**Robot vacuum and mop with docking station**

**Who it is for**
- Households with hard floors, rugs, pets and long hair, who want to touch the machine about once a week.
- We sell it under our own brand and have it made under contract: 50,000 sets a year. Each working group should be testable before final assembly.

**What it does**
- The robot vacuums and wet-mops in one pass and returns by itself.
- The station empties its dust, frees its brush of wound hair, washes and dries its mops, refills its water and charges it.

**Robot**
- At most 110 mm high and 400 mm wide.
- Suction of 8,000 Pa.
- At least 30 minutes with everything at full power.
- Crosses door sills of 20 mm.
- Carries its wet mops clear of carpet with 7 mm pile.
- Mops to within 10 mm of the skirting on at least one side.

**Station**
- With the robot docked: at most 400 mm wide, 550 mm deep and 700 mm high, without the mains plug.
- Stores 2 litres of dust, 3 litres of clean water and 3 litres of waste water. Full tanks are carried in one hand.
- Washes the mops with water of at least 50 °C, and dries them.

**Whole set**
- At most 15 kg dry.
- One hour of cleaning a day for five years, indoors.
- Battery, brush, mops and dust store can be changed at home with no more than a screwdriver.

**Supply and standards**
- 230 V, never more than 1,500 W, through a standard lead with an IEC 60320 C13 connector.
- IEC 60335-1 and 60335-2-2. No spill or overflow may reach mains parts.

## Design

**A tower over a sloping dock**

The station's footprint decides the layout. Two tanks of 130 x 200 mm beside the dock would make it 312 + 260 = 572 mm wide, and another 130 mm behind it would make it about 626 mm deep. Both break the brief, so I stack: dock at the bottom, dust bag and detergent above it, tanks on top. Pumps and suction motor stand behind the dock's rear wall, the mains unit behind the bag.

The mops need a wash tray beneath them, and the base needs room for a dust channel. That puts the pads' front edges about 26 mm above the floor. A level dock at that height would need a ramp of 26 / tan 8° = 185 mm ahead of the robot's front caster, and the set would be about 630 mm deep. I let the robot stand on the 8° ramp itself, nose down. Its front then lies 267 mm ahead of the tower's front face and the mains inlet 229 mm behind it: 496 mm in all.

**What the robot has to push**

I estimate 4.3 kg: chassis and covers 1.45, wheel modules 0.55, mop drives 0.55, battery 0.42, brush drives 0.38, electronics 0.5, blower 0.2, bin and water parts 0.25. Two wheels on the centre line and a front caster let it turn on the spot.

Each wheel has a 5 W motor and four spur stages, (36/13)^4 = 58.8:1. The ramp asks for 42 N x sin 8° / 2 x 35 mm = 0.10 N·m a wheel, plus drag. The drive is rated at 0.35 N·m at 82 rpm. With 80% efficiency the motor gives 7.4 mN·m at 4,800 rpm, which is 3.8 W.

Sills are harder. With 20 N on a tyre of 35 mm radius, an 18 mm edge needs 20 x 30.6 = 0.61 N·m, against a peak of 0.6. Sloping skids on the caster fork and roller guard therefore help to lift the body. The gearbox is also the suspension arm. It pivots about its motor, so the leads hardly move, and lets the wheel drop 30 mm.

The roller needs 0.07 N·m at 1,200 rpm, or 8.8 W. Its 12 W motor works through 7.67:1 and has only a little left after gear losses.

For run time I add the ratings: blower 60 W, wheels 10, roller 12, mops and side brush 18, scanner, camera and pump 7. That is 107 W. Four 18650 cells would last about 21 minutes; eight give 14.4 V x 5.2 Ah = 75 Wh, or 42 minutes. The brushed motors' losses and the main board come on top: at the robot's limit of 9 A, 5.2 Ah last 35 minutes.

**Wet pads, dry carpets, clean edges**

Two spinning 134 mm pads can be scrubbed by simply turning them in the tray. A flat wiping plate would need a scrubbing drive in the station. Each pad's spring presses with 3 N; with the disc's weight, a friction coefficient of 1 and a mean radius of 47 mm, the pad needs about 0.16 N·m. The 38.9:1 gearbox is rated at 0.22 N·m at 180 rpm, about 4.9 W from a 6 W motor.

A separate lifting motor for each pad would add two drives. The output gear instead carries two helical ramps. Turning forward drives the spindle's cross pin; turning backward, a one-way clutch holds the spindle and the ramps raise it. The price is that the mops scrub in one direction only.

Fixed pads leave a 40 mm strip along the wall. Pads large enough to reach it would always stick out of the round body. So the right gearbox swings 46° on a pin, which carries its pad 41 mm sideways to the body's widest line. Dragging the pad asks for 3.5 N x 53 mm = 0.19 N·m, and the geared motor and toothed sector give 0.25. The outward push goes through a torsion spring, so a knock folds the mop in and spares the teeth. The spring's 1 mm wire stands only about 0.13 N·m, so the arm has to swing out while the pad turns, which lowers the sideways drag; this is to be tested.

**Hair and dust take one way out**

A cutter in the robot would cost height and mass on every trip. I put a small blade in the station. The roller has two straight grooves whose ribs hold hair up, and a magnet and a Hall switch park one groove over the blade. A belt pulls the blade 180 mm at 45 mm/s. The 10 N allowed for cutting is 0.45 W, from a 1 W motor.

The cuttings have to be sucked away under the roller anyway, so the bin empties by the same route: back through its mouth, past the roller, down a slot in the ramp and up to the bag. A separate emptying port would need a second seal. Air enters by a flap in the bin's lid. Its 16 x 14 mm hole pulls with 1.8 N at the blower's 8 kPa and 4.5 N at the station's 20 kPa, so a 2.2 N leaf spring keeps it shut in the first case and lets it open in the second.

**Water above mains**

The 700 W suction motor and the 1,100 W heater together would take 1,800 W, so a changeover contact feeds either one or the other, behind a relay that cuts off both. The contact rests on the motor, so that neither relay, sticking alone, can keep the heater on. From 15 to 50 °C the heater warms 1,100 / (4,186 x 35) = 7.5 g/s, about 0.45 litres a minute.

Dirty water would foul a pump, so an air pump evacuates the waste tank and the tank draws the tray empty. The lift is 533 mm, or 5.2 kPa. A dam behind the wash well stands at 29 mm and the well's front edge at 25.6 mm, so a flood runs out at the front. The tank shelf is a basin that drains to the tray, and the mains unit has a drip roof.

**Materials and tools**

At 50,000 sets, a mould with a one-minute cycle runs about 830 hours a year, so one cavity is enough for the large pieces. I mould nearly everything, with draft and few slides. Chassis and bumper are PC-ABS, the covers ABS or PC, and the pieces that enclose mains parts ABS V0. Gearboxes are glass-filled nylon, gears acetal, and output journals run in sintered bronze. One cluster gear serves eleven places, 550,000 a year, and earns a mould with many cavities. Where the front plate locates on the top frame, and the ramp on the base, one seat is round and the others are slots, because the mouldings shrink differently.

Motors, pumps, heater, scanner, camera, blower, battery and sensors are bought as tested units.

**Leads, assembly and service**

The robot's bundles run rearward on both sides of the bin, with slack at the wheel arms, roller deck and mop arm. The top frame's leads can be plugged in with the top held 80 mm up. Gearboxes are closed and run first, then go into the chassis from above, followed by tank, blower, main board and top. In the station the base takes the cutter from below and the motor and most pumps from above; then come tower, shelf, rear panel and tanks.

The battery leaves through a hatch with two screws. The roller guard snaps off, the pads peel off, and the bag sits behind a magnetic cover.

**Check against the brief**

- Robot size: met, 100 mm high and 351 mm wide over the side brush.
- Docked size: met, 350 wide, 496 deep and 594 high.
- Mass: about 13 kg estimated; to be weighed.
- Suction: the blower is rated at 8,000 Pa, with nothing over for filter and leaks; to be tested in the robot. If the buyer wants 8,000 Pa at the roller, which is still to be asked, the blower must be stronger.
- Run time: 35 minutes at 9 A with a new pack, but only 28 with one worn to 80%. The true draw is to be tested; unless it is lower, the pack must be larger or be changed sooner.
- Sills of 20 mm: missed. The bumper's lower edge is at 18 mm, and wheel torque has no margin there. The edge must rise above 20 mm, the chassis's steep front under it become a skid, and the wheels get a higher ratio for well over 20 x 31.6 = 0.63 N·m, which costs speed. Whether the tyres grip so high an edge, and the last gears' teeth stand that torque, is then to be tested.
- Carpet: the raised pads stand about 8 mm up, only 1 mm over the pile; to be tested with wet pads.
- Skirting: the right pad reaches the body's side; how close the robot follows a wall is to be tested.
- Dust: the bag has room for about 2.2 litres; how much it takes before it clogs is to be tested.
- Water: met, about 5 litres clean when filled to the lid; the waste float shuts at 3.5.
- Touched once a week: that leaves 3.5 / 7 = 0.5 litres of waste a day. Whether washing the mops takes more is to be tested; if so, the float must shut later.
- One-handed carrying: missed. The handle is on the lid, so the latch takes about half of 55 N when the clean tank is filled to the lid. The handle must pivot on the tank itself, so that the latch carries nothing, and lie clear of the lid's swing to the rear; how lid and top rim make room for it has to be worked out.
- Return to the dock: on the ramp each tyre is pressed down with 8 N and must pull 2.9 N plus the pads' drag. Its grip when wet is to be tested; if it slips, the wheel springs must be stronger.
- Hair removal, 50 °C washing, drying, refilling and charging: to be tested.
- Power: met, about 1,200 W with the heater on. With a relay for each load, one that sticks shut would let both draw 1,800 W; the changeover contact can feed only one. How the station behaves with either relay stuck is to be tested.
- Mains lead: met, with a C14 inlet.
- Safety standards and spills: to be tested.
- Five years, about 1,800 hours: to be tested, above all the brushed motors. At full power the battery would see about 3,100 discharges, and such cells usually stand 300 to 500; how many packs that takes has to be worked out.
- Home service: a screwdriver is enough; reaching the battery's plug, deep in its bay, is to be tested.
- Volume and group tests: the moulds and separate drives suit them.

Some weak spots are still open. The roller deck falls by its own weight, with little to spare over its seal's friction; whether it always does is to be tested, and if not, it needs a softer seal or a light spring. The tray overflows at 6.1 mm of water, and I expect its float to signal only at about 5.5. This one can't stay, as someone may slip on the water: a broader float must signal sooner, and how much sooner has to be worked out for a floor that isn't level. Some pumps, and some motors, share a plug type and could be swapped, so the end-of-line run must catch that. The gear pins' fit in the arm covers needs gauging. At 20 kPa the suction motor is drawn up into its foam seal, 74 mm inside, with π/4 x 74² x 0.02 = 86 N; how far it rises is to be tested.

The model below still lacks the changes to sill parts, handle and float. All three hold up its release: handle and float because people could be hurt, the sill parts because the brief leaves no room.

design.py (build123d, millimetres) builds the pieces and their assembly, and ends with product, the parts list, where each made piece names the folder of its shop programs. Its other words: bodies: what moves as one, the first standing still; joins: how the copies of a body hold; joints: a tree, each at 0 in the pose drawn; stops: copies that meet at the end of a range; couples: gears, screws, belts and cables; springs: their two ends; cables: drawn only; order: each copy with the way it comes from, and how far; show: about six seconds of the product at work; yearly: how many are made in a year; spec: the ratings, loads, sizes and flows of such a product; drives: what moves each axis. Part 1 of 5:

FILE: design.py
"""Robot vacuum and mop, docked in its emptying and washing station."""

import math

from build123d import *


# ---------------------------------------------------------------- shared sizes
DRAFT, LEAST_DRAFT = 1, 0.55
WALL = 2.5                                  # robot mouldings
KERB, KERB_HIGH = 1.5, 3                    # sockets that locate small bought units
PRESS, FIRM, PIN_PRESS = 0.04, 0.08, 0.02   # interference: usual, of bushes and bearings, and of thin steel pins in plastic
PLAY = 0.1                                  # across a seat that is glued or shut in
SLOT_FLOAT = 0.4                            # either way along a slot that takes up the shrinkage between two mouldings
FOAM_T, FOAM_GAP = 2, 1.4                   # thin foam gaskets, free and fitted
BIG = {"pilot": 2.3, "clear": 3.2, "boss": 6.2}       # ST2.9 thread-forming screw
SMALL = {"pilot": 1.7, "clear": 2.5, "boss": 4.6}     # ST2.2 thread-forming screw
FAR = 400                                   # beyond any piece

# ---------------------------------------------------------------- robot
# Its own frame: origin on the floor under its centre, front toward -y, its right side toward -x.
ROBOT_R, ROBOT_HIGH = 175, 100
SKIN_R, INNER_R, PLATE_R = 174, 168.2, 152.5
CLEARANCE, FLOOR_Z = 11, 13.5               # underside and top of the chassis floor
RAISED_Z, FLANGE_Z, STEP_Y = 19.5, 22, 36   # the floor steps up over the mops
TUB_R = 160
CEILING_Z, FRAME_Z, TOP_Z = 74.5, 77, 81
BUMPER_END_Y, FRAME_START_Y = -2, 6
BUMPER_TRAVEL, BUMPER_FLOAT, BUMPER_LOW = 3.5, 2.2, 18                 # it gives way backward and to either side
SILL_Z, BAND_END_Y = 24, -6                                            # the shell closes under the bumper's ends
BUMPER_PEGS = [(-144.5, -67.5), (144.5, -67.5), (-96, -127), (96, -127)]
FLAG_R, FLAG_ANGLE, FLAG_W, FLAG_T, FLAG_Z, FLAG_GAP = 160, 50, 8, 1.6, 68.5, 5      # a flag for each bumper switch
WALL_SENSOR = (2.5, 40)                                                # looks out on the right, behind the bumper's end
VENT_YS, VENT_Z = range(84, 121, 6), (30, 60)                          # in the left flank
BUMPER_PEG_D, BUMPER_PEG_Z = 5.4, 72.5
BUMPER_SPRING_X, BUMPER_SPRING_Y, BUMPER_SPRING_D = 10, (-171.2, -160.5), 5
WINDOW_W, WINDOW_Z = 128, (35.5, 65.5)
WINDOW_DS = (2 * SKIN_R - 2.8, 2 * SKIN_R - 14)    # its front and back are curved
BEZEL_W, BEZEL_DEEP = 5, 1
CAMERA_W, CAMERA_Z, CAMERA_Y = 72, (39, 62), (-167.5, -157.5)
CAMERA_SCREWS = [(-14, -152), (14, -152)]
POSTS, POST_Z = [(s * x, y) for x, y in ((32, -151), (157, 22), (48, 156)) for s in (-1, 1)], 64
TURRET_Y, TURRET_R, TURRET_SKIRT_Z, WELL_R, CAP_R, CAP_T = -67, 32, 92, 43, 30.5, 0.6
TURRET_LEGS, TURRET_FOOT_R = (270, 30, 150), (32.6, 40.6)
TURRET_POSTS = [(29 * math.cos(math.radians(a)), TURRET_Y + 29 * math.sin(math.radians(a))) for a in TURRET_LEGS]
SCANNER_Z, SCANNER_SCREWS = 65, [(-38, TURRET_Y), (38, TURRET_Y), (0, TURRET_Y - 38)]
BUTTON_Y, BUTTON_W, BUTTON_H, BUTTON_XS = -124, 48, 14, (-15, 0, 15)
PLATE_SCREWS, PLATE_BOSS_Z = [(-110, -85), (110, -85), (0, -141)], (72, 73.4)
MAGNETS = [(-30, 105), (30, 105)]

# Spur gears, shared by all gearboxes
MODULE, COARSE_MODULE, SHIFT, THINNING = 0.6, 0.7, 0.3, 0.06
PINION, GEAR, OUTPUT = 13, 36, 66
STAGE = MODULE * (PINION + GEAR) / 2
GEAR_PIN, GEAR_BORE, PIN_FLOOR = 2, 2.15, 1      # the pins are shut in between case and lid
FACE, PINION_FACE, STEP = 3, 4, 3.5         # a cluster's wheel and pinion; from one stage's plane to the next
CASE_WALL, GEAR_Z = 2, 2.3
JOURNAL, BUSH_ID, BUSH_OD, BUSH_LONG = 10, 10.2, 13.2, 4
BUSH_FLANGE = (15, 1)
FACE_370 = {"boss": 6.4, "shaft": 2, "screw": 3, "pitch": 0.5, "ys": (-8.5, 8.5)}       # 370 can motor: two M3, 17 apart
FACE_385 = {"boss": 10, "shaft": 2.3, "screw": 2.5, "pitch": 0.45, "ys": (-8, 8)}       # 385 can motor: two M2.5, 16 apart
GEARMOTOR_SCREWS = [(-4.5, 0), (4.5, 0)]    # face of an N20 gearmotor: M1.6 at 9 mm
HEX = 7

# Wheel modules
TRACK, TYRE_R, TYRE_W, RIM_R = 235, 35, 18, 30
ARM_LONG = 3 * STAGE + COARSE_MODULE * (PINION + GEAR) / 2
ARM_X, ARM_DEEP, ARM_ENDS = 127.3, 18, (14.2, 16.5)
ARM_PIVOT_Z, ARM_DROP = 31, 30
ARM_RISE = math.degrees(math.asin((TYRE_R - ARM_PIVOT_Z) / ARM_LONG))
ARM_PIVOT_Y = -ARM_LONG * math.cos(math.radians(ARM_RISE))
ARM_SWING = ARM_RISE + math.degrees(math.asin((ARM_DROP - TYRE_R + ARM_PIVOT_Z) / ARM_LONG))
ARM_PINS, ARM_SCREWS = [STAGE, 2 * STAGE, 3 * STAGE], [(x, s * y) for x, y in ((22, 12.2), (50, 13)) for s in (-1, 1)]
SLEEVE_R, SLEEVE_LONG = 14.4, 22
STOP_PEG, PEG_D = (16, 17.75), 6            # in the arm's frame
HORN_LONG, HORN_W = 30, 9
HORN_ANGLE = math.degrees(math.atan2(STOP_PEG[1], STOP_PEG[0]) + math.asin((HORN_W / 2 + PEG_D / 2 - 0.3) / math.hypot(*STOP_PEG))) + ARM_SWING
SPRING_X, SPRING_POST = 139, (29, 63)
HOOK_PEG_D, HOOK_ROOM = 4.6, 3.5            # the spring's hooks are 5 inside; a washer stands so far beside each
HOUSING_X, HOUSING_SCREWS, HOUSING_Z = (104.5, 106.7, 126.9), [(113, 44.5), (122, -84)], 30
WHEEL_Z = TRACK / 2 - ARM_X                 # the tyre's middle plane in the arm's frame

# Roller deck
ROLLER_Y, ROLLER_Z, ROLLER_R, ROLLER_X = -5, 19.5, 20, (-80, 85)
CORE_D, CORE_WALL, SLEEVE_D, TWIST = 18, 2, 21, 60
VANE_ANGLE, BRISTLE_ANGLE = 72, 112         # from the cutting groove
GROOVE_W, GROOVE_RIB, GROOVE_R = 7, 1.4, 18.2
INDEX_R = 11                                # of the magnet that parks the groove over the station's blade
DECK_X, DECK_Y, DECK_Z, DECK_WALL = 88, (-28.2, 18.2), (7, 43), 2
DECK_PIVOT, DECK_STOP, DECK_LIFT = (-38, 22), (15, 16.5), 4
DECK_SCREWS, DECK_CLIPS = [(0, 46), (-29.5, 16.5)], (-74, 74)
GUARD_BARB = (0.4, 8.7)                     # its tip, from the deck's wall and lower edge
SKID_Y, SKID_ANGLE = (-43.5, -32.5), 30     # the guard's front slopes up to the chassis, and rides over sills
MOUTH_W, MOUTH_Z = 68, (25, 38)
ROLLER_TRAIN, ROLLER_LEAN, ROLLER_DEEP = 2 * STAGE + MODULE * GEAR, 47, 10
ROLLER_PINS, ROLLER_SCREWS = [STAGE, 2 * STAGE], [(x, s * 12) for x in (22, 40) for s in (-1, 1)]

# Upright gearboxes of the mops and the side brush
BOX_Z, BOX_DEEP, BOX_ENDS = 22.4, 14, (23.5, 14.5)
LAST_STAGE = MODULE * (PINION + OUTPUT) / 2
BOX_PINS, BOX_MOTOR = [-LAST_STAGE - STAGE, -LAST_STAGE], -LAST_STAGE - 2 * STAGE
BOX_SCREWS = [(x, s * y) for s in (-1, 1) for x, y in ((-19.5, 17.2), (-43.5, 13))]
MOP_X, MOP_Y, PAD_D, PAD_HOLE, DISC_D, DISC_Z = 67.5, 105, 134, 32, 122, 5
PAD_SINK = 1.5                              # the floor lifts the pad so far off its stop, against the spring
MOP_LIFT, CAM_TURN, CAM_R, CAM_LOW = 10, 144, (6, 8.2), 8
SPINDLE_D, SPINDLE_Z, SPINDLE_HEX, CLUTCH_Z = 6, (5, 9.5, 62.4), 8, (31, 39)
CROSS_HOLE, CROSS_PIN_Z = 1.95, BOX_Z + CAM_LOW + 1
THRUST_DS, THRUST_T, SEAT_T = (11.2, 8.3), 0.5, 1      # washer and plastic seat between cross pin and spring
LIFT_SLEEVE_D, LIFT_SLEEVE_WALL, LIFT_SLEEVE_Z, LIFT_SLOT, CLUTCH_D = 8, 0.75, (5.9, 38.8), 2.5, 12
SWING_PIVOT, SWING, SWING_PIN = (-82, 54), 46, 4
SWING_HEADING = math.degrees(math.atan2(MOP_Y - SWING_PIVOT[1], -MOP_X - SWING_PIVOT[0]))
SECTOR_Z, SECTOR_T, SECTOR_HUB, SWING_BOSS = BOX_Z + 3.1, 3.6, 11.8, 8
SPRING_PEG_R, SPRING_PEG_D, SECTOR_PEG = 13, 4, 240      # the arm spring's legs lie on a peg of the arm and one of the sector
ARM_COIL_R, ARM_WIRE, ARM_COILS, ARM_PITCH, ARM_LEG = 6.9, 1, 3, 1.1, 12
BRIDGE_Z, BRIDGE_SCREWS = 34.2, [(-70, 58), (-97, 24.5)]
BRUSH_AT, BRUSH_PHASE = (-99, -102), 75
BRUSH_R = 77
BOXES = {"left mop": ((MOP_X, MOP_Y), 130), "right mop": ((-MOP_X, MOP_Y), 10), "side brush": (BRUSH_AT, 141)}

# Caster, battery, air and water
CASTER_Y, CASTER_TRAIL, CASTER_R, CASTER_W, CASTER_WELL = -137, 7, 10, 14, 19.5
CASTER_Z = (22, 24.5, 38)                   # fork's underside, its shoulder, the stem's top
CASTER_SKID_Y, CASTER_SKID_Z = (-15, -1), (CLEARANCE + 0.5, 3)      # from inside the well down to the wheel
BATTERY_X, BATTERY_Y, BATTERY_Z = (-49, 85), (-109, -72), (13.5, 50.5)      # eight 18650 cells, 4S2P
PLUG_BAY = (-65, -40, -95, -72)             # beside the pack, under its socket
HATCH_SCREWS = [(5, -65.5), (50, -115.5)]
BIN_X, BIN_Y, BIN_TOP, BIN_WALL = 64, (21, 76), 75, 1.8
FILTER_W, FILTER_Y, FILTER_Z, FILTER_T = 78, 71.8, (23.8, 68), 9
HOOD_X, HOOD_Y, HOOD_Z = 40, (78.5, 89, 154), (38, 69)
HOOD_SCREWS = [(-42, 86), (42, 86), (-30, 155), (30, 155)]
BLOWER_AT, BLOWER_R, BLOWER_Z, BLOWER_SCREWS = (0, 124), 33, (40, 68), [(-31, 146), (31, 146), (-33, 101)]
TANK_PLAN, TANK_TOP, TANK_BARBS = [(128, 50), (161, 50), (146, 86), (105, 132), (96, 132), (96, 112)], 70, [(126, 30), (126, 54), (126, 65)]      # outlet, inlet, overflow
BARB, SMALL_BARB, WASTE_BARB = 5, 3, 8.4    # for hoses of 4 x 7, 2.5 x 4 and 7 x 10
PUMP_AT, PUMP_D, PUMP_HIGH, DRIPS = (73, 142), 21, 38, [(-92, 136), (50, 140), (88, 137)]      # the first is over the right mop all through its swing; the third is the tank's overflow
CONTACT_X, CONTACT_Y, CONTACT_Z, CONTACT_W, CONTACT_T, CONTACT_HEEL = 21, (163, 173.2), (28, 40), 10, 0.5, 4
VALVE_PLAN, VALVE_TOP, RECEIVER_Z = (-7, 7, 156.5, 167.5), 36, 58
REFILL_Z, REFILL_STUB, SPOUT_D = 29.5, (7, 3), 8
CLIFFS = [(-132, -88, 17), (-62, -140, FLOOR_Z), (62, -140, FLOOR_Z), (132, -88, 17)]      # the outer two stand ahead of the wheels
CARPET_AT, SPEAKER_AT = (36, -130), (104, -98)
SWITCH_GAP = 3                              # from an optical switch to what it sees
DROP_SWITCH_X = ARM_X + ARM_DEEP + CASE_WALL + SWITCH_GAP + 2.5
DROP_SWITCHES = [(s * DROP_SWITCH_X, 6, RAISED_Z, 90) for s in (1, -1)]      # each sees its wheel arm until that has dropped almost to its stop
ARM_SWITCHES, BIN_SWITCH = [(-49, 127, FLANGE_Z, 140), (-155, 45, FLANGE_Z, 124)], (BIN_X + 5, 52, FLANGE_Z, 90)      # mop arm in and out; bin in place
FLOOR_SWITCHES, SWITCH_HIGH = [*DROP_SWITCHES, *ARM_SWITCHES, BIN_SWITCH], 6
LIFT_SWITCHES = [(-MOP_X + 10, MOP_Y), (MOP_X - 10, MOP_Y)]
BOARD_T = 1.6
MAIN_BOARD = [(-85, -57), (-85, -121), (-36, -121), (-36, -143), (70, -143), (85, -128), (85, -57)]
MAIN_BOARD_Z, MAIN_BOARD_SCREWS, KEY_HIGH = 56.5, [(-66, -62), (70, -61), (-28, -119), (28, -119), (66, -121)], 5.1
MAIN_PLUGS = {"right wheel": (-80, -76), "right mop": (-80, -89), "mop arm": (-80, -98), "side brush": (-80, -107), "right front": (-66, -116),
              "left wheel": (80, -78), "left mop": (80, -91), "roller": (80, -100), "pump": (80, -109), "left floor": (54, -138),
              "battery": (-57, -79), "blower": (55, -63.5), "charge": (53, -73), "speaker": (77, -119), "scanner": (-20, -138), "camera": (-6, -138),
              "right rear": (-51, -62), "right top": (-47, -116), "left top": (30, -138), "bin": (50, -122)}

# ---------------------------------------------------------------- station
# The product's frame: origin on the floor under the middle of the tower's front.
TILT, DOCK_Y, DOCK_Z = 8, -85, 21           # the docked robot stands on the ramp, nose down
DOCK = Location((0, DOCK_Y, DOCK_Z), (TILT, 0, 0))
SHELL = 3                                   # station mouldings
TOWER_W, TOWER_D, TOWER_R = 312, 227, 45
COVER_Y, SIDE_Y, BAY_Y, SEAM_Y = 28, 73, 96, 149
SKIRT_Z, PLATFORM_Z, BAY_Z, SHELF_Z = 2, 17.5, 151, 330
RIM_LINE = [(-1, 579), (98, 578), (134, 555), (TOWER_D + 1, 554)]     # the rim drops beside the handles
NOSE_Y, BASE_Y, WELL_Y, NOSE_T = -236, -160, -52, 2.2
KERB_X, KERB_Z, KERB_SLOPE = 142, 57, 0.19
TREAD_X, TREAD_PITCH = (88, 140), 10
CHOCK_Y, CHOCK_HIGH = -15.9, 3              # in the robot's frame, ahead of each docked wheel
NOSE_PEGS = [(-60, -170), (60, -170)]
CLIP_AT = (-88, 11)
FEET = [(-135, 10), (135, 10), (-112, 208), (112, 208)]

# Hair cutter and the dust channel under the base
BLADE_TRAVEL, BLADE_Y, BLADE_T, CARRIAGE_W = 180, -93, 0.5, 12      # right under the docked roller
PARK_X = -98                                # the blade parks beside the roller, in a sheath
ROD_Y, ROD_D, ROD_X, CUTTER_Z = -97, 3, (PARK_X - 9.5, PARK_X + BLADE_TRAVEL + 9.5), 7.5
BELT_Y, PULLEY_R, BELT_T = (-107, -101), 3.2, 1.2
IDLER_X, DRIVE_X = PARK_X - 19, PARK_X + BLADE_TRAVEL + 19
CUTTER_MOTOR_Y, IDLER_PIN_Y = BELT_Y[1] + 2, (BELT_Y[0] - 4, BELT_Y[1] + 4)
BELT_PITCH, PULLEY_TEETH = 2, 12            # GT2 belt, 6 wide
PAN_Z, INTAKE = (0.5, 2.5), (-80, 80, -82.4, -75)
# In the robot's frame: the apron between the wheels, the roller's trough in it, the blade's sheath, and the seal against the roller guard
APRON_Z, APRON_PLAN = 3, [(80, -75), (92, -34), (107.5, -20), (107.5, 33)]
APRON_SIDE = [(-85, -0.75), (-30, APRON_Z), (22, APRON_Z), (36, -1)]
TROUGH_X, TROUGH_SIDE = 82.5, [(-30, 7), (-13, -1), (4, -1), (21, 7)]
SHEATH_X, SHEATH_Z, SHEATH_SIDE = -91, 24.2, [(-25, 2), (-13, 6), (-3, 6), (9, 2)]
LIP, LIP_Z, LIP_FOOT = (-86.5, 86.5, -25.5, 16.5), 4.8, 4
SLOT_LIP_W, SLOT_LIP_T = 5, 1
RISER_X, RISER_Y, RISER_Z, RISER_D, RISER_WALL = 55, 125, 171, 32, 1.5
CUFF_D, RISER_SCREWS = RISER_D + 4, [(RISER_X - 23, RISER_Z), (RISER_X + 23, RISER_Z)]
CHANNEL = [(-84, -85), (84, -85), (90, -40), (90, 146), (20, 146), (20, -35), (-84, -62)]
PAN = [(-147, -155), (147, -155), (147, 219, 38), (-147, 219, 38)]
PAN_SCREWS = [(-104, -66), (13, -25), (97, -30), (13, 120), (97, 100), (0, -114), (-138, 78), (-70, 211), (90, 205), (138, 60), (-130, -120), (130, -120)]
BASE_RIBS = ((-124, -96, -45, -12), (30, 62, 94, 140, 198))         # along and across, under the motor
CUTTER_SWITCHES, CABLE_HOLE = [(PARK_X, -114), (PARK_X + BLADE_TRAVEL, -114)], (126, 150)

# Dust bag, detergent and the units behind the bay
CHAMBER, CHAMBER_Y = (-74, 134, 191, 317), 150                       # 3.1 litres
INLET, INLET_D = (32, 229), 36
BAG_SENSOR, BAG_SENSOR_D = (INLET[0], COVER_Y + 19), 7               # in the chamber's roof, over the bag's collar
BAG_SENSOR_Z = CHAMBER[3] + SHELL - 0.1
CARTRIDGE, CARTRIDGE_Y = (-119.5, -76.5, 264, 323), (5, 148.3)
COVER_MAGNETS = [(s * 144, z) for s in (-1, 1) for z in (180, 304)]
DOOR_RIBS = (-46, -18, 62, 98)
SUCTION_AT, SUCTION_R, SUCTION_Z = (-25, 166), 54, (30, 142, 153)
CHIMNEY, OUTLET = (-55, 5, 157, 200), (-46, -4, 207, 249)
MOTOR_LEAD_D, MOTOR_LEAD_Z = 5, 82
SUCTION_SCREWS = [(-81, 183), (28, 194), (-62, 120)]
TOWER_SCREWS = [(s * 142, y) for s in (-1, 1) for y in (112, 163)]
PANEL_SCREWS = [(-136, 136, BAY_Y + 13), (136, 136, BAY_Y + 13), (-78, 308, CHAMBER_Y + 13), (78, 308, CHAMBER_Y + 13)]
SHELF_SCREWS = [(-50, 60), (115, 60), (-50, 135), (115, 135)]
PUMPS, PUMP_LUG = {"clean": (62, 198), "air": (92, 168), "soap": (-112, 198), "valve": (110, 126), "heater": (116, 196)}, 19
DRYER_AT, DRYER_W, DRYER_Y, DRYER_SCREWS = (-116, 78), 52, BAY_Y + SHELL + 9.5, [(-84, 61), (-131, 110)]
DRYER_OUTLET = (45, 90, 30.5, 47.5)         # behind each mop
SUPPLY, SUPPLY_SCREWS = (22, 120, 200, 272), [(71, 194), (71, 278)]
DRIP_ROOF, DRIP_ROOF_Y = [(12, 284), (128, 290), (128, 293), (12, 287)], 214      # over the mains unit
CONTROL_BOARD, CONTROL_Y = (-146, -82, 164, 252), COVER_Y + 13
CONTROL_PLUGS = {"clean": (-141, 184), "air": (-141, 196), "soap": (-141, 208), "valve": (-141, 220), "dryer": (-141, 232),
                 "mains unit": (-114, 168), "bay": (-87, 184), "cutter ends": (-87, 200), "shelf": (-87, 215), "cutter": (-87, 229), "charge": (-108, 247),
                 "bag": (-104, 217)}
CONTROL_SCREWS = [(x, z) for x in (-141, -87) for z in (169, 247)]
SPRAYS, DRAIN_AT, SUMP_AT, BEACON_Z, MAINS_AT = [(-MOP_X, 58), (MOP_X, 58)], (0, 58), (0, 78), 103, (70, 150)
SUMP_R, DAM_Z, TRAY_SENSOR_Z = 8.5, 29, 35
TRAY_FLOAT, TRAY_FLOAT_SIZE = (116, 71), (20, 32, 16)                                  # a flat float, hinged in front, with its magnet toward the sensor
FITTING_TAIL, FITTING_FLAT = 7, 4.2
SPILL_AT, SPILL_OUTLET, SPIGOT_LONG = (-146.5, 110), (-105, 122), 10                   # what is spilt on the shelf runs to the wash tray

# Tanks, each about its own middle
TANK_WALL = 3.4
TANK_X, TANK_Y, TANK_W, TANK_D, TANK_R, TANK_Z = 77, 116, 130, 200, 32, (337, 577)
LID_W, LID_D, LID_R, LID_Z = 138, 212, 36, (581, 592.5, 594)
HANDLE_W, HANDLE_AT, HANDLE_R, HANDLE_SWING = 11, (6, 586.8), 5.5, 126
HANDLE_SEAT_X = 52
GASKET_SEAT, GASKET_Z = HANDLE_W + 0.9, TANK_Z[1] - 8.2              # the skirt's rebate, from the lid's edge, and its shoulder
HINGE_AT, HINGE_X, HINGE_EAR, LID_SWING = (103.5, 573), 26, 5, 102
LATCH_AT, LATCH_W, LATCH_SWING = (-103.4, 555), 30, 6
LATCH_SPRING_Y, LATCH_SPRING_Z = (-104, -99.9), 562
WELL_TOP, WELL_FRONT, WELL_PLAY = 548, 50, 2.9
PORTS, PORT_D = [(-22, 72), (22, 72)], 12
PORT_BOSS, PROBE_D, PROBE_IN, FLOAT_ROD = 9.2, 5.6, 5, 18
SCOOP_W, SCOOP_Z, SCOOP_DEEP = 50, (516, 574), 1.7                   # finger room round the latch


# ---------------------------------------------------------------- outlines and features
def box(x0, x1, y0, y1, r=0, inset=0):
    """A rectangle by its sides, with corner radius r, less an inset all round."""
    with BuildSketch() as sketch:
        with Locations(((x0 + x1) / 2, (y0 + y1) / 2)):
            w, h = abs(x1 - x0) - 2 * inset, abs(y1 - y0) - 2 * inset
            RectangleRounded(w, h, r - inset) if r > max(inset, 0) else Rectangle(w, h)
    return sketch.sketch


def circles(points, d):
    with BuildSketch() as sketch:
        with Locations(*[tuple(p[:2]) for p in points]):
            Circle(d / 2)
    return sketch.sketch


def disc(d, at=(0, 0)):
    return circles([at], d)


def ring(outer, inner, at=(0, 0)):
    return disc(outer, at) - disc(inner, at)


def hexagon(across, at=(0, 0)):
    with BuildSketch() as sketch:
        with Locations(at):
            RegularPolygon(across / 2, 6, major_radius=False)
    return sketch.sketch


def polygon(corners, r=0, inset=0):
    """Corners (x, y) or (x, y, radius); an inset moves every side inward."""
    points = [Vector(c[0], c[1]) for c in corners]
    radii = [c[2] if len(c) > 2 else r for c in corners]
    if sum(a.cross(b).Z for a, b in zip(points, points[1:] + points[:1])) < 0:
        points, radii = points[::-1], radii[::-1]
    inward = [Vector(0, 0, 1).cross(b - a).normalized() for a, b in zip(points, points[1:] + points[:1])]
    points = [p + (inward[k] + inward[k - 1]) * (inset / (1 + inward[k].dot(inward[k - 1]))) for k, p in enumerate(points)]
    with BuildSketch() as sketch:
        Polygon(*points, align=None)
        for point, radius in zip(points, radii):
            if radius > max(inset, 0):
                fillet(sketch.vertices().sort_by_distance(point)[0], radius - inset)
    return sketch.sketch


def link(a, b, ra, rb):
    """Two circles and their outer tangents."""
    a, b = Vector(*a), Vector(*b)
    way, spread = (b - a).normalized(), math.degrees(math.acos((ra - rb) / (b - a).length))
    left, right = way.rotate(Axis.Z, spread), way.rotate(Axis.Z, -spread)
    with BuildSketch() as sketch:
        with BuildLine():
            ThreePointArc(a + left * ra, a - way * ra, a + right * ra)
            Line(a + right * ra, b + right * rb)
            ThreePointArc(b + right * rb, b + way * rb, b + left * rb)
            Line(b + left * rb, a + left * ra)
        make_face()
    return sketch.sketch


def polar(r, angle, about=(0, 0)):
    return about[0] + r * math.cos(math.radians(angle)), about[1] + r * math.sin(math.radians(angle))


def both(outline):
    """An outline and its mirror image across x = 0."""
    return outline + outline.mirror(Plane.YZ)


def teeth(count, module, shift, phase=0):
    """Involute spur teeth, 20 degrees; a tooth lies on +x, or a gap with phase 0.5."""
    pitch_r, pressure = module * count / 2, math.radians(20)
    base, tip, root = pitch_r * math.cos(pressure), pitch_r + module * (1 + shift), pitch_r - module * (1.25 - shift)
    involute = lambda a: math.tan(a) - a
    thick = module * (math.pi / 2 + 2 * shift * math.tan(pressure)) - THINNING
    half = lambda r: math.degrees(thick / 2 / pitch_r + involute(pressure) - involute(math.acos(min(base / r, 1))))
    low = max(base, root) if base > root + 0.1 else root
    flank = [low, (low + tip) / 2, tip]
    edges = []
    for k in range(count):
        a, step = (k + phase) * 360 / count, 360 / count
        for side in (-1, 1):
            edges.append(Edge.make_three_point_arc(*[polar(r, a + side * half(r)) for r in flank]))
            if low > root:
                edges.append(Edge.make_line(polar(root, a + side * half(low)), polar(low, a + side * half(low))))
        edges.append(Edge.make_line(polar(tip, a - half(tip)), polar(tip, a + half(tip))))
        edges.append(Edge.make_line(polar(root, a + half(low)), polar(root, a + step - half(low))))
    return Sketch([Face(Wire(edges))])


def prism(outline, wide, narrow, along="z", draft=DRAFT):
    """The outline drawn from level `wide` to level `narrow`, where draft has made it smaller.
    Along x it lies in (y, z), along y in (x, z)."""
    plane = {"x": Plane.YZ.offset(wide), "y": Plane.XZ.offset(-wide), "z": Plane.XY.offset(wide)}[along]
    way = Vector(*[narrow - wide if axis == along else 0 for axis in "xyz"])
    solids = [Solid.extrude(face, way) for face in (plane.location * outline).faces()]
    if draft:
        sides = lambda solid: [f for f in solid.faces() if abs(f.normal_at().dot(way.normalized())) < 0.5]
        solids = [solid.draft(sides(solid), Plane(plane.origin, z_dir=way), draft) for solid in solids]
    return Part(solids)


def turned(profile, at=(0, 0)):
    """A solid of revolution about z from (radius, z) corners."""
    face = (Plane.XZ.location * polygon(profile)).face()
    return Part([Solid.revolve(face, 360, Axis.Z).moved(Location((*at, 0)))])


def pad(outline, wide, narrow, along="z", draft=DRAFT):
    add(prism(outline, wide, narrow, along, draft))


def pocket(outline, wide, narrow, along="z", draft=DRAFT):
    add(prism(outline, wide, narrow, along, draft), mode=Mode.SUBTRACT)


def block(outline, start, end, along="z"):
    pad(outline, start, end, along, 0)


def pierce(outline, start, end, along="z"):
    pocket(outline, start, end, along, 0)


def trim(solid):
    add(solid, mode=Mode.INTERSECT)


def cut(solid):
    add(solid, mode=Mode.SUBTRACT)


def bosses(points, root, top, screw, along="z"):
    """Screw bosses, cored from their tops down to the wall they stand on."""
    pad(circles(points, screw["boss"] + 0.02 * abs(top - root)), root, top, along, LEAST_DRAFT)
    pocket(circles(points, screw["pilot"] + 0.06), top, root, along, LEAST_DRAFT)


def socket(outline_at, floor, way=1):
    """A low kerb round a bought unit; outline_at(inset) is the unit's foot."""
    block(outline_at(-KERB) - outline_at(-PLAY / 2), floor, floor + way * KERB_HIGH)


def moved(location, x=0, y=0, z=0):
    return tuple((location * Pos(x, y, z)).position)


def box_place(name):
    at, heading = BOXES[name]
    return Location((*at, BOX_Z), (0, 0, heading))


def arm_place(side):
    """A wheel arm: origin on its pivot, x toward the axle, z outward. Side 1 is the robot's left."""
    return Plane((side * ARM_X, ARM_PIVOT_Y, ARM_PIVOT_Z), x_dir=(0, *polar(1, ARM_RISE)), z_dir=(side, 0, 0)).location


ROLLER_BOX = Plane((DECK_X, *polar(ROLLER_TRAIN, 180 - ROLLER_LEAN, (ROLLER_Y, ROLLER_Z))), x_dir=(0, *polar(1, -ROLLER_LEAN)), z_dir=(1, 0, 0)).location
SWING_MOTOR = (SWING_PIVOT[0], SWING_PIVOT[1] - LAST_STAGE)


# ---------------------------------------------------------------- robot: body
def body_plan():
    return disc(2 * INNER_R) + (disc(2 * SKIN_R) & box(-FAR, FAR, BUMPER_END_Y, FAR))


def chassis_skin():
    tub = turned([(0, CLEARANCE), (TUB_R, CLEARANCE), (TUB_R + 6, RAISED_Z), (0, RAISED_Z)])
    return (tub & prism(box(-FAR, FAR, -FAR, STEP_Y), RAISED_Z, 0)) + prism(body_plan(), FLANGE_Z, RAISED_Z, draft=0)


def cliff_foot(inset=0):
    return box(-8, 8, -3.5, 3.5, inset=inset)


def switch_foot(inset=0):
    return box(-4, 4, -2.5, 2.5, inset=inset)


def cliff_place(at):
    return Location(at[:2], math.degrees(math.atan2(at[1], at[0])) + 90)


def flag_places():
    """Right and left, each with -y outward. A knock on one flank brings only that side's flag to its switch."""
    return [Rot(0, 0, s * FLAG_ANGLE) * Pos(0, -FLAG_R) for s in (-1, 1)]


def roof_switches():
    return [place * Pos(0, FLAG_T / 2 + FLAG_GAP + 2.5) for place in flag_places()] + [Location(at) for at in LIFT_SWITCHES]


def battery_plan(inset=0):
    return box(*BATTERY_X, *BATTERY_Y, 3, inset)


def well_plan(inset):
    return battery_plan(inset) + box(*PLUG_BAY, 3, inset)


def battery_well():
    return prism(well_plan(-0.8), CLEARANCE, BATTERY_Z[1] + 0.8, draft=LEAST_DRAFT)


def hatch_plan(inset=0):
    return well_plan(inset - 2.4) + circles(HATCH_SCREWS, 10 - 2 * inset)


def box_feet(name):
    """The two screws that hold an upright gearbox from below."""
    return [moved(box_place(name), *p)[:2] for p in BOX_SCREWS[:2]]


def make_chassis():
    with BuildPart() as part:
        add(chassis_skin())
        room = turned([(0, FLOOR_Z), (TUB_R - 1.3, FLOOR_Z), (TUB_R + 4.5, FLANGE_Z), (0, FLANGE_Z)])
        cut(room & prism(box(-FAR, FAR, -FAR, STEP_Y - WALL), FLANGE_Z, 0))

        # Hollow posts for the top frame and the board; wells for battery and caster
        pad(circles(POSTS, 11.4), CLEARANCE, POST_Z)
        pad(circles(MAIN_BOARD_SCREWS, 7.8), FLOOR_Z, MAIN_BOARD_Z)
        pad(circles(box_feet("side brush"), 8.6), FLOOR_Z, BOX_Z)
        pad(well_plan(-3), FLOOR_Z, BATTERY_Z[1] + 3, draft=LEAST_DRAFT)
        block(hatch_plan(-2.2), FLOOR_Z, FLOOR_Z + 2)
        caster = (0, CASTER_Y)
        pad(disc(2 * CASTER_WELL + 4.4, caster), FLOOR_Z, CASTER_Z[1] + 3.5)
        pad(disc(11.5, caster), CASTER_Z[1], CASTER_Z[2] - 0.2)
        for x in (-BUMPER_SPRING_X, BUMPER_SPRING_X):
            seat = BUMPER_SPRING_Y[1]
            pad(box(x - 4.4, x + 4.4, -165.7, seat + 1.7), FLOOR_Z, FLANGE_Z + BUMPER_SPRING_D, draft=LEAST_DRAFT)
            pocket(box(x - 2.75, x + 2.75, -INNER_R, seat), FLANGE_Z + BUMPER_SPRING_D, FLANGE_Z, draft=LEAST_DRAFT)
        for at in CLIFFS[::3]:
            block(cliff_place(at) * cliff_foot(-KERB), FLOOR_Z, at[2])
        trim(chassis_skin() + prism(disc(2 * INNER_R - 1), FLANGE_Z, FAR, draft=0) + prism(box(-60, 60, 140, 170), FLANGE_Z, FAR, draft=0))
        pocket(circles(POSTS, 7.8), CLEARANCE, POST_Z - WALL)
        pierce(circles(POSTS, BIG["clear"]), POST_Z - WALL, POST_Z)
        pocket(circles(MAIN_BOARD_SCREWS, 4.6), CLEARANCE, MAIN_BOARD_Z - 10.5)
        pierce(circles(MAIN_BOARD_SCREWS, BIG["pilot"]), MAIN_BOARD_Z - 9, MAIN_BOARD_Z)
        pocket(circles(box_feet("side brush"), 5.2), CLEARANCE, RAISED_Z)
        cut(battery_well())
        pierce(hatch_plan(-0.2), CLEARANCE, FLOOR_Z)
        pierce(box(PLUG_BAY[0] + 1, BATTERY_X[0] - 1, PLUG_BAY[2] + 2, PLUG_BAY[3] - 2, 2), BATTERY_Z[1], MAIN_BOARD_Z)      # the board's socket hangs through
        pocket(disc(2 * CASTER_WELL, caster), CLEARANCE, CASTER_Z[1] + 1)
        block(disc(11, caster), CASTER_Z[1], CASTER_Z[1] + 1)
        pocket(disc(7.3, caster), CASTER_Z[1], CASTER_Z[2], draft=LEAST_DRAFT)

        # Openings for the wheels, the roller deck and the spindles
        outer = ARM_X + ARM_DEEP + CASE_WALL + 0.3
        wheel = polygon([(107, 37), (107, -42), (126.9, -42), (126.9, -76), (outer - 4, -76), (outer, -72), (outer, -53), (149.8, -50), (149.8, 37)], 1)
        deck = box(-89.5, 89.5, SKID_Y[0] - 1.5, 24, 2) + box(85, 103, -31, 11, 2)
        pocket(both(wheel) + deck, FLANGE_Z + 0.5, CLEARANCE - 0.5)
        pierce(swing_slot() + disc(17, (MOP_X, MOP_Y)) + circles(DRIPS, 4.2), RAISED_Z, FLANGE_Z)
        pierce(disc(12, BRUSH_AT) + disc(12, CARPET_AT) + circles([SPEAKER_AT] + [polar(8.5, a, SPEAKER_AT) for a in range(0, 360, 60)], 6), CLEARANCE, FLOOR_Z)

        # Seats of the moving groups
        forks = both(box(92, 94.7, DECK_PIVOT[0] - 6, DECK_PIVOT[0] + 6))
        pad(forks, FLOOR_Z, DECK_PIVOT[1] + 3.1, draft=LEAST_DRAFT)
        pierce(link(DECK_PIVOT, (DECK_PIVOT[0], 40), 3.1, 3.35), -100, -90, "x")
        pierce(link(DECK_PIVOT, (DECK_PIVOT[0], 40), 3.1, 3.35), 90, 100, "x")
        block(disc(12, SWING_PIVOT) + circles(box_feet("left mop"), 7), FLANGE_Z, BOX_Z)
        pierce(disc(SWING_PIN + 0.05, SWING_PIVOT) + circles(box_feet("left mop") + box_feet("side brush") + HOOD_SCREWS, SMALL["clear"]), RAISED_Z, BOX_Z)
        for (x, y), root in zip(HOUSING_SCREWS, (FLANGE_Z, FLOOR_Z)):
            bosses([(-x, y), (x, y)], root, HOUSING_Z, BIG)
        for at, root in zip(BRIDGE_SCREWS, (FLANGE_Z, FLOOR_Z)):
            bosses([at], root, BRIDGE_Z, SMALL)
        bosses([(-CONTACT_X, CONTACT_Y[0]), (CONTACT_X, CONTACT_Y[0])], FLANGE_Z - 0.6, CONTACT_Z[0], SMALL)
        bosses(HATCH_SCREWS, FLOOR_Z, FLOOR_Z + 8, SMALL)
        pierce(circles(HATCH_SCREWS, SMALL["pilot"] + 0.15), FLOOR_Z, FLOOR_Z + 8)

        # Sockets
        for x, y, z, angle in DROP_SWITCHES:
            pad(Location((x, y), angle) * switch_foot(-2), CLEARANCE, z)
            pocket(Location((x, y), angle) * switch_foot(), CLEARANCE, z - WALL)
        for at in CLIFFS:
            socket(lambda inset: cliff_place(at) * cliff_foot(inset), at[2])
            pierce(cliff_place(at) * cliff_foot(-PLAY / 2), at[2], FLANGE_Z)
            pocket(cliff_place(at) * cliff_foot(0.9), CLEARANCE, at[2])
        for x, y, z, angle in FLOOR_SWITCHES:
            socket(lambda inset: Location((x, y), angle) * switch_foot(inset), z)
        for at, d, z in ((CARPET_AT, 14, FLOOR_Z), (SPEAKER_AT, 28, FLOOR_Z), (PUMP_AT, PUMP_D, FLANGE_Z)):
            socket(lambda inset: disc(d - 2 * inset, at), z)
        socket(lambda inset: box(*VALVE_PLAN, inset=inset), FLANGE_Z)
        pierce(box(-5, 5, VALVE_PLAN[3], SKIN_R), FLANGE_Z, FLANGE_Z + KERB_HIGH)
        socket(lambda inset: polygon(TANK_PLAN, 3.5, inset + 0.45), FLANGE_Z)
        block(both(box(BIN_X - 0.3, BIN_X + 1.2, 40, 64)) + both(box(47, 54, BIN_Y[1] - 0.3, BIN_Y[1] + 1.2)), FLANGE_Z, FLANGE_Z + KERB_HIGH)
    return part.part


def swing_slot():
    """The way of the right mop's spindle."""
    reach = math.dist(SWING_PIVOT, (-MOP_X, MOP_Y))
    with BuildSketch() as sketch:
        with BuildLine() as way:
            CenterArc(SWING_PIVOT, reach, SWING_HEADING, SWING)
        SlotArc(way.wire(), BUSH_OD + 3.5)
    return sketch.sketch


def make_battery_pad():
    return flat_seal(battery_plan(6), 1.2)


def make_battery_hatch():
    with BuildPart() as part:
        block(hatch_plan(), CLEARANCE, FLOOR_Z)
        pierce(circles(HATCH_SCREWS, 4.8), CLEARANCE, CLEARANCE + 1.2)
        pierce(circles(HATCH_SCREWS, SMALL["clear"]), CLEARANCE, FLOOR_Z)
    return part.part


def rim_profile(inner, low):
    """Outer line of the body's side and its sloping top edge."""
    return [(SKIN_R, low), (SKIN_R - 0.6, 76.5), (SKIN_R - 3.2, 79.6), (inner, TOP_Z)]


def frame_room():
    """Under the ceiling, and inside the rear rim."""
    rim = turned([(SKIN_R - 2.3, FLANGE_Z), (SKIN_R - 2.9, 75.6), (SKIN_R - 4.3, 77.4), (PLATE_R + 3, 78.7), (PLATE_R + 2.9, CEILING_Z), (PLATE_R + 2, FLANGE_Z)])
    rear = prism(box(-FAR, FAR, FRAME_START_Y + 2.3, FAR), FLANGE_Z, TOP_Z, draft=LEAST_DRAFT)
    return prism(disc(2 * INNER_R - 4), FLANGE_Z, CEILING_Z, draft=0.6) + (rim & rear)


def side_vents():
    return prism(Sketch() + [box(y, y + 3, *VENT_Z, 1.2) for y in VENT_YS], SKIN_R - 18, 115, "x", LEAST_DRAFT)


def plate_seats(d):
    """A round seat locates the front plate's middle boss; the outer two lie in slots that point at it, so plate and frame may shrink unlike."""
    *outer, middle = PLATE_SCREWS
    with BuildSketch() as sketch:
        with Locations(middle):
            Circle(d / 2)
        for x, y in outer:
            with Locations((x, y)):
                SlotCenterToCenter(2 * SLOT_FLOAT, d, rotation=math.degrees(math.atan2(y - middle[1], x - middle[0])))
    return sketch.sketch

def make_top_frame():
    with BuildPart() as part:
        add(turned([(0, FLANGE_Z), (INNER_R, FLANGE_Z), (INNER_R - 0.6, FRAME_Z - 1.8), (INNER_R - 2.2, FRAME_Z), (0, FRAME_Z)]))
        rear = turned([*rim_profile(PLATE_R + 0.6, FLANGE_Z), (PLATE_R + 0.5, FRAME_Z), (PLATE_R + 0.5, FLANGE_Z)])
        add(rear & prism(box(-FAR, FAR, FRAME_START_Y, FAR), FLANGE_Z, TOP_Z, draft=LEAST_DRAFT))
        add(rear & prism(box(-FAR, FAR, BUMPER_END_Y, FRAME_START_Y + 1), FLANGE_Z, SILL_Z, draft=LEAST_DRAFT))
        cut(frame_room())

        # Turret well, and the openings under the top plates
        pad(ring(2 * WELL_R, 2 * WELL_R - 4.4, (0, TURRET_Y)), FRAME_Z, TOP_Z)
        openings = disc(51, (0, TURRET_Y)) + box(-BIN_X, BIN_X, *BIN_Y, 10, -0.6) + circles(TURRET_POSTS, SMALL["clear"])
        openings += circles([(x, BUTTON_Y) for x in BUTTON_XS], 7) + both(disc(24, (BIN_X, sum(BIN_Y) / 2)))      # keys; room for fingers at the bin
        pierce(openings, CEILING_Z, FRAME_Z)
        pad(plate_seats(8), CEILING_Z, PLATE_BOSS_Z[0])
        pocket(plate_seats(SMALL["boss"] + 0.4), FRAME_Z, PLATE_BOSS_Z[1])
        pierce(plate_seats(SMALL["clear"]), *PLATE_BOSS_Z)

        # Each of the bumper's pegs floats in a rhombus, and the springs centre it in the front corner
        rhombus = [(0, 0), (BUMPER_FLOAT, BUMPER_FLOAT), (0, BUMPER_TRAVEL), (-BUMPER_FLOAT, BUMPER_FLOAT)]
        guides = lambda r: Sketch() + [Location(at) * polygon(rhombus, 0.01, -r) for at in BUMPER_PEGS]
        pad(guides(4.5), CEILING_Z, BUMPER_PEG_Z + 0.2)
        pocket(guides(BUMPER_PEG_D / 2 + 0.1), FRAME_Z, BUMPER_PEG_Z, draft=LEAST_DRAFT)
        pierce(Sketch() + [place * box(-FLAG_W, FLAG_W, -FLAG_T, FLAG_GAP - 0.8, 1) for place in flag_places()], CEILING_Z, FRAME_Z)

        # Front: the camera's window and the springs' gates. Rear: contacts, refill port, receiver and vents
        gates = both(box(BUMPER_SPRING_X - 4, BUMPER_SPRING_X + 4, FLANGE_Z - 1, FLANGE_Z + BUMPER_SPRING_D + 0.3))
        pocket(window_plan(-BUMPER_FLOAT - 0.8), -INNER_R - 1, -148, "y")
        pierce(gates, -INNER_R - 1, -160, "y")
        ports = both(box(CONTACT_X - 5.6, CONTACT_X + 5.6, FLANGE_Z - 1, CONTACT_Z[1] + 1)) + box(-6, 6, FLANGE_Z - 1, VALVE_TOP)
        pierce(ports + disc(7 + PLAY, (0, RECEIVER_Z)), SKIN_R + 1, 166, "y")
        pocket(Sketch() + [box(x, x + 3.4, 44, 68, 1.2) for x in range(-92, -55, 6)], SKIN_R + 1, 143, "y", LEAST_DRAFT)
        pierce(disc(7 + PLAY, WALL_SENSOR), -INNER_R - 1, -160, "x")
        cut(side_vents())

        # Underside
        bosses(POSTS[:2], CEILING_Z, POST_Z, BIG)
        pad(circles(POSTS[2:], BIG["boss"] + 0.3), TOP_Z - 2.2, POST_Z, draft=LEAST_DRAFT)
        pierce(circles(POSTS[2:], BIG["pilot"]), POST_Z, FRAME_Z)
        bosses(SCANNER_SCREWS, CEILING_Z, SCANNER_Z + 1.5, SMALL)
        bosses(CAMERA_SCREWS, CEILING_Z, CAMERA_Z[1] + 1.5, SMALL)
        block(circles(MAGNETS, 9), CEILING_Z, CEILING_Z - 1)
        pierce(circles(MAGNETS, 6 + PLAY), FRAME_Z, FRAME_Z - 2)
        for place in roof_switches():
            socket(lambda inset: place * switch_foot(inset), CEILING_Z, -1)
        block(box(116, 140, 84, 85.5), CEILING_Z, TANK_TOP + 2.1)      # these two keep water tank and pump in their sockets
        pad(Location(PUMP_AT) * box(-3, 3, -1, 1), TOP_Z - 2.2, FLANGE_Z + PUMP_HIGH + 0.1, draft=LEAST_DRAFT)
    return part.part


def top_plate(y0, y1):
    """Part of the round top between two cross cuts, on a low skirt. Its dots are printed."""
    pad(disc(2 * PLATE_R), FRAME_Z, TOP_Z)
    pierce(disc(2 * PLATE_R - 4), FRAME_Z, TOP_Z - 2)
    trim(prism(box(-FAR, FAR, y0, y1), FRAME_Z, TOP_Z, draft=0))
    pierce(disc(2 * WELL_R + 0.6, (0, TURRET_Y)), FRAME_Z, TOP_Z)


def button_plan(inset=0):
    return link((BUTTON_H / 2 - BUTTON_W / 2, BUTTON_Y), (BUTTON_W / 2 - BUTTON_H / 2, BUTTON_Y), BUTTON_H / 2 - inset, BUTTON_H / 2 - inset)


def make_front_plate():
    with BuildPart() as part:
        top_plate(-FAR, TURRET_Y - 0.4)
        pierce(button_plan(-0.15), FRAME_Z, TOP_Z)
        bosses(PLATE_SCREWS, TOP_Z - 2, PLATE_BOSS_Z[1], SMALL)
        block(both(box(48, 125, TURRET_Y - 5, TURRET_Y - 3.7)), TOP_Z - 2, FRAME_Z)
    return part.part


def make_bin_cover():
    with BuildPart() as part:
        top_plate(TURRET_Y + 0.4, FAR)
        ribs = both(box(48, 125, TURRET_Y + 3.7, TURRET_Y + 5)) + both(box(74, 75.3, -55, 120)) + box(-68, 68, 8, 9.3) + box(-68, 68, 88, 89.3)
        block(ribs + (circles(MAGNETS, 8.6) - circles(MAGNETS, 6 + PLAY)), TOP_Z - 2, FRAME_Z)
    return part.part


def make_button_strip():
    with BuildPart() as part:
        block(button_plan(-1.8), FRAME_Z, TOP_Z - 2)
        block(button_plan(-1.4) - button_plan(-0.7), TOP_Z - 2, TOP_Z - 1.7)      # a bead under the plate keeps drips out
        block(button_plan(), TOP_Z - 2, TOP_Z + 0.2)
        pierce(button_plan(1), FRAME_Z, FRAME_Z + 1.2)
        pad(circles([(x, BUTTON_Y) for x in BUTTON_XS], 5.6), FRAME_Z + 1.2, MAIN_BOARD_Z + BOARD_T + KEY_HIGH + 0.25)
    return part.part


def make_turret():
    """Three flared ribs carry the hood on a dished foot, which the well holds all round."""
    with BuildPart() as part:
        top, centre, (inner, outer) = ROBOT_HIGH - CAP_T, (0, TURRET_Y), TURRET_FOOT_R
        add(turned([(0, top), (TURRET_R - 1.2, top), (TURRET_R - 0.1, top - 1), (TURRET_R, TURRET_SKIRT_Z), (TURRET_R - 2, TURRET_SKIRT_Z), (TURRET_R - 2.1, top - 2), (0, top - 2)], centre))
        add(turned([(inner, FRAME_Z), (outer, FRAME_Z), (outer - 0.1, TOP_Z - 0.6), (outer - 1.2, TOP_Z - 0.6), (inner + 0.05, FRAME_Z + 1.5)], centre))
        pad(circles(TURRET_POSTS, 5.2), top - 2, FRAME_Z, draft=LEAST_DRAFT)
        flare = polygon([(29, FRAME_Z), (outer - 1.5, FRAME_Z), (outer - 1.5, TOP_Z - 1), (TURRET_R + 1.4, TOP_Z + 1.5, 5), (TURRET_R + 0.2, TURRET_SKIRT_Z), (TURRET_R - 0.5, TURRET_SKIRT_Z + 2), (29, TURRET_SKIRT_Z + 2)])
        rib = prism(flare, -3, 3, "y", 0) & prism(box(0, FAR, -1.8, 1.8), FRAME_Z, top, draft=LEAST_DRAFT)
        add([Location(centre, angle) * rib for angle in TURRET_LEGS])
        pocket(circles(TURRET_POSTS, SMALL["pilot"] + 0.06), FRAME_Z, top - 4, draft=LEAST_DRAFT)
    return part.part


def make_turret_cap():
    with BuildPart() as part:
        Cylinder(CAP_R, CAP_T, align=(Align.CENTER, Align.CENTER, Align.MIN))
    return part.part


def window_plan(inset=0):
    return box(-WINDOW_W / 2, WINDOW_W / 2, *WINDOW_Z, 7, inset)


BUMPER_INSIDE = [(PLATE_R + 3.9, TOP_Z - 2.1), (SKIN_R - 4.2, 77.5), (SKIN_R - 2.8, 75.7), (SKIN_R - 2.2, BUMPER_LOW)]


def front_half():
    return prism(box(-FAR, FAR, -FAR, BUMPER_END_Y), BUMPER_LOW, TOP_Z, draft=LEAST_DRAFT)


def over_sill():
    return prism(box(-FAR, FAR, BAND_END_Y, FAR), BUMPER_LOW, SILL_Z + 0.4, draft=LEAST_DRAFT)


def make_bumper():
    with BuildPart() as part:
        add(turned([*rim_profile(PLATE_R + 4, BUMPER_LOW), *BUMPER_INSIDE]))
        trim(front_half())
        pocket(window_plan(), -ROBOT_R, -150, "y")
        skin = part.faces().filter_by(GeomType.CONE).sort_by(SortBy.AREA)[-1]
        chamfer(skin.inner_wires()[0].edges(), BEZEL_W, BEZEL_DEEP, reference=skin)
        band = turned([(SKIN_R - 1, BUMPER_LOW), (ROBOT_R, BUMPER_LOW), (ROBOT_R - 0.1, BUMPER_LOW + 6.5), (SKIN_R - 1, BUMPER_LOW + 8.5)])
        add(band & across([(-FAR, 0), (BAND_END_Y - 0.5, 0), (BAND_END_Y - 1, BUMPER_LOW + 7.6, 4), (-FAR, BUMPER_LOW + 7.6)]))
        cut(over_sill())
        pad(circles(BUMPER_PEGS, BUMPER_PEG_D), FRAME_Z + 0.1, BUMPER_PEG_Z, draft=LEAST_DRAFT)      # guide pegs and flags
        block(circles(BUMPER_PEGS, BUMPER_PEG_D + 0.6), TOP_Z - 1.8, FRAME_Z + 0.1)
        pierce(circles(BUMPER_PEGS, SMALL["pilot"]), BUMPER_PEG_Z, TOP_Z - 1.8)
        pad(Sketch() + [place * box(-FLAG_W / 2, FLAG_W / 2, -FLAG_T / 2, FLAG_T / 2) for place in flag_places()], TOP_Z - 1.8, FLAG_Z, draft=LEAST_DRAFT)
    return part.part


def make_bumper_window():
    """Sunk behind the bumper's bevel, with a faceted cheek on each side of the camera."""
    with BuildPart() as part:
        half = CAMERA_W / 2 + BUMPER_FLOAT + 0.6
        pad(window_plan(0.05), -ROBOT_R, -150, "y")
        trim(prism(ring(*WINDOW_DS), 0, TOP_Z, draft=0))
        cheeks = both(polygon([(half - 1, -160), (half - 1, -167.2), (half + 1.5, -166.8), (half + 7, -161), (half + 7, -160)]))
        cut(prism(window_plan(1.7), -ROBOT_R, -150, "y", 3) - prism(disc(2 * SKIN_R - 10) + cheeks, 0, TOP_Z, draft=0))
        pocket(box(-half, half, CAMERA_Z[0] - 0.7, CAMERA_Z[1] + 0.7, 1.7), -ROBOT_R, -150, "y")
    return part.part


# ---------------------------------------------------------------- robot: gears and gearboxes
def make_pinion(face=FACE_370):
    with BuildPart() as part:
        block(teeth(PINION, MODULE, SHIFT), 0, PINION_FACE)
        pierce(disc(face["shaft"] - PIN_PRESS), 0, PINION_FACE)
    return part.part


def make_roller_pinion():
    return make_pinion(FACE_385)


def make_cluster_gear(module=MODULE, face=PINION_FACE):
    with BuildPart() as part:
        block(teeth(GEAR, MODULE, -SHIFT, 0.5), 0, FACE)
        block(teeth(PINION, module, SHIFT), FACE, FACE + face)
        pierce(disc(GEAR_BORE), 0, FACE + face)
    return part.part


def make_last_cluster():
    return make_cluster_gear(COARSE_MODULE, PINION_FACE + 1)


def make_idler_gear():
    with BuildPart() as part:
        block(teeth(GEAR, MODULE, -SHIFT, 0.5), 0, STEP)
        pierce(disc(GEAR_BORE), 0, STEP)
    return part.part


def make_bush():
    with BuildPart() as part:
        block(ring(BUSH_OD, BUSH_ID), -BUSH_LONG / 2, BUSH_LONG / 2)
        block(ring(BUSH_FLANGE[0], BUSH_ID), BUSH_LONG / 2, BUSH_LONG / 2 - BUSH_FLANGE[1])
    return part.part


def gear_case(plan, deep, output, seats, screws):
    """An open gearbox: walls, the bush's seat, a pedestal for each gear {x: level}, and screw bosses."""
    pad(plan(0), 0, deep, draft=LEAST_DRAFT)
    pocket(plan(CASE_WALL), deep, CASE_WALL, draft=LEAST_DRAFT)
    block(disc(BUSH_OD + 3, (output, 0)), 0, -BUSH_LONG / 2)
    pierce(disc(BUSH_OD - FIRM, (output, 0)), -BUSH_LONG / 2, CASE_WALL)
    pierce(disc(BUSH_FLANGE[0] + 0.2, (output, 0)), CASE_WALL, CASE_WALL - BUSH_FLANGE[1])
    for x, level in seats.items():
        pad(disc(4.8, (x, 0)), CASE_WALL, level - 0.1)
        pierce(disc(GEAR_PIN - PIN_PRESS, (x, 0)), PIN_FLOOR, level)
    bosses(screws, CASE_WALL, deep, SMALL)


def gear_lid(plan, deep, seats, screws):
    """The plate that shuts a gearbox and holds each gear {x: its top} down."""
    block(plan(0), deep, deep + CASE_WALL)
    for x, level in seats.items():
        pad(disc(4.8, (x, 0)), deep, level + 0.2)
        pierce(disc(GEAR_PIN + 0.04, (x, 0)), level, deep + PIN_FLOOR + 0.1)
    pierce(circles(screws, SMALL["clear"]), deep, deep + CASE_WALL)


def motor_holes(x, low, face=FACE_370):
    pierce(disc(face["boss"] + 0.1, (x, 0)) + circles([(x, y) for y in face["ys"]], face["screw"] + 0.2), low, low + CASE_WALL)


def arm_plan(inset):
    return link((0, 0), (ARM_LONG, 0), ARM_ENDS[0] - inset, ARM_ENDS[1] - inset)


ARM_GEARS = {x: GEAR_Z + k * STEP for k, x in enumerate(ARM_PINS)}


def make_wheel_arm():
    with BuildPart() as part:
        gear_case(arm_plan, ARM_DEEP, ARM_LONG, ARM_GEARS, ARM_SCREWS)
        motor_holes(0, 0)
        pad(ring(2 * SLEEVE_R - 0.8, 24.5), 0, -SLEEVE_LONG, draft=LEAST_DRAFT)      # the arm's pivot, round the motor
    return part.part
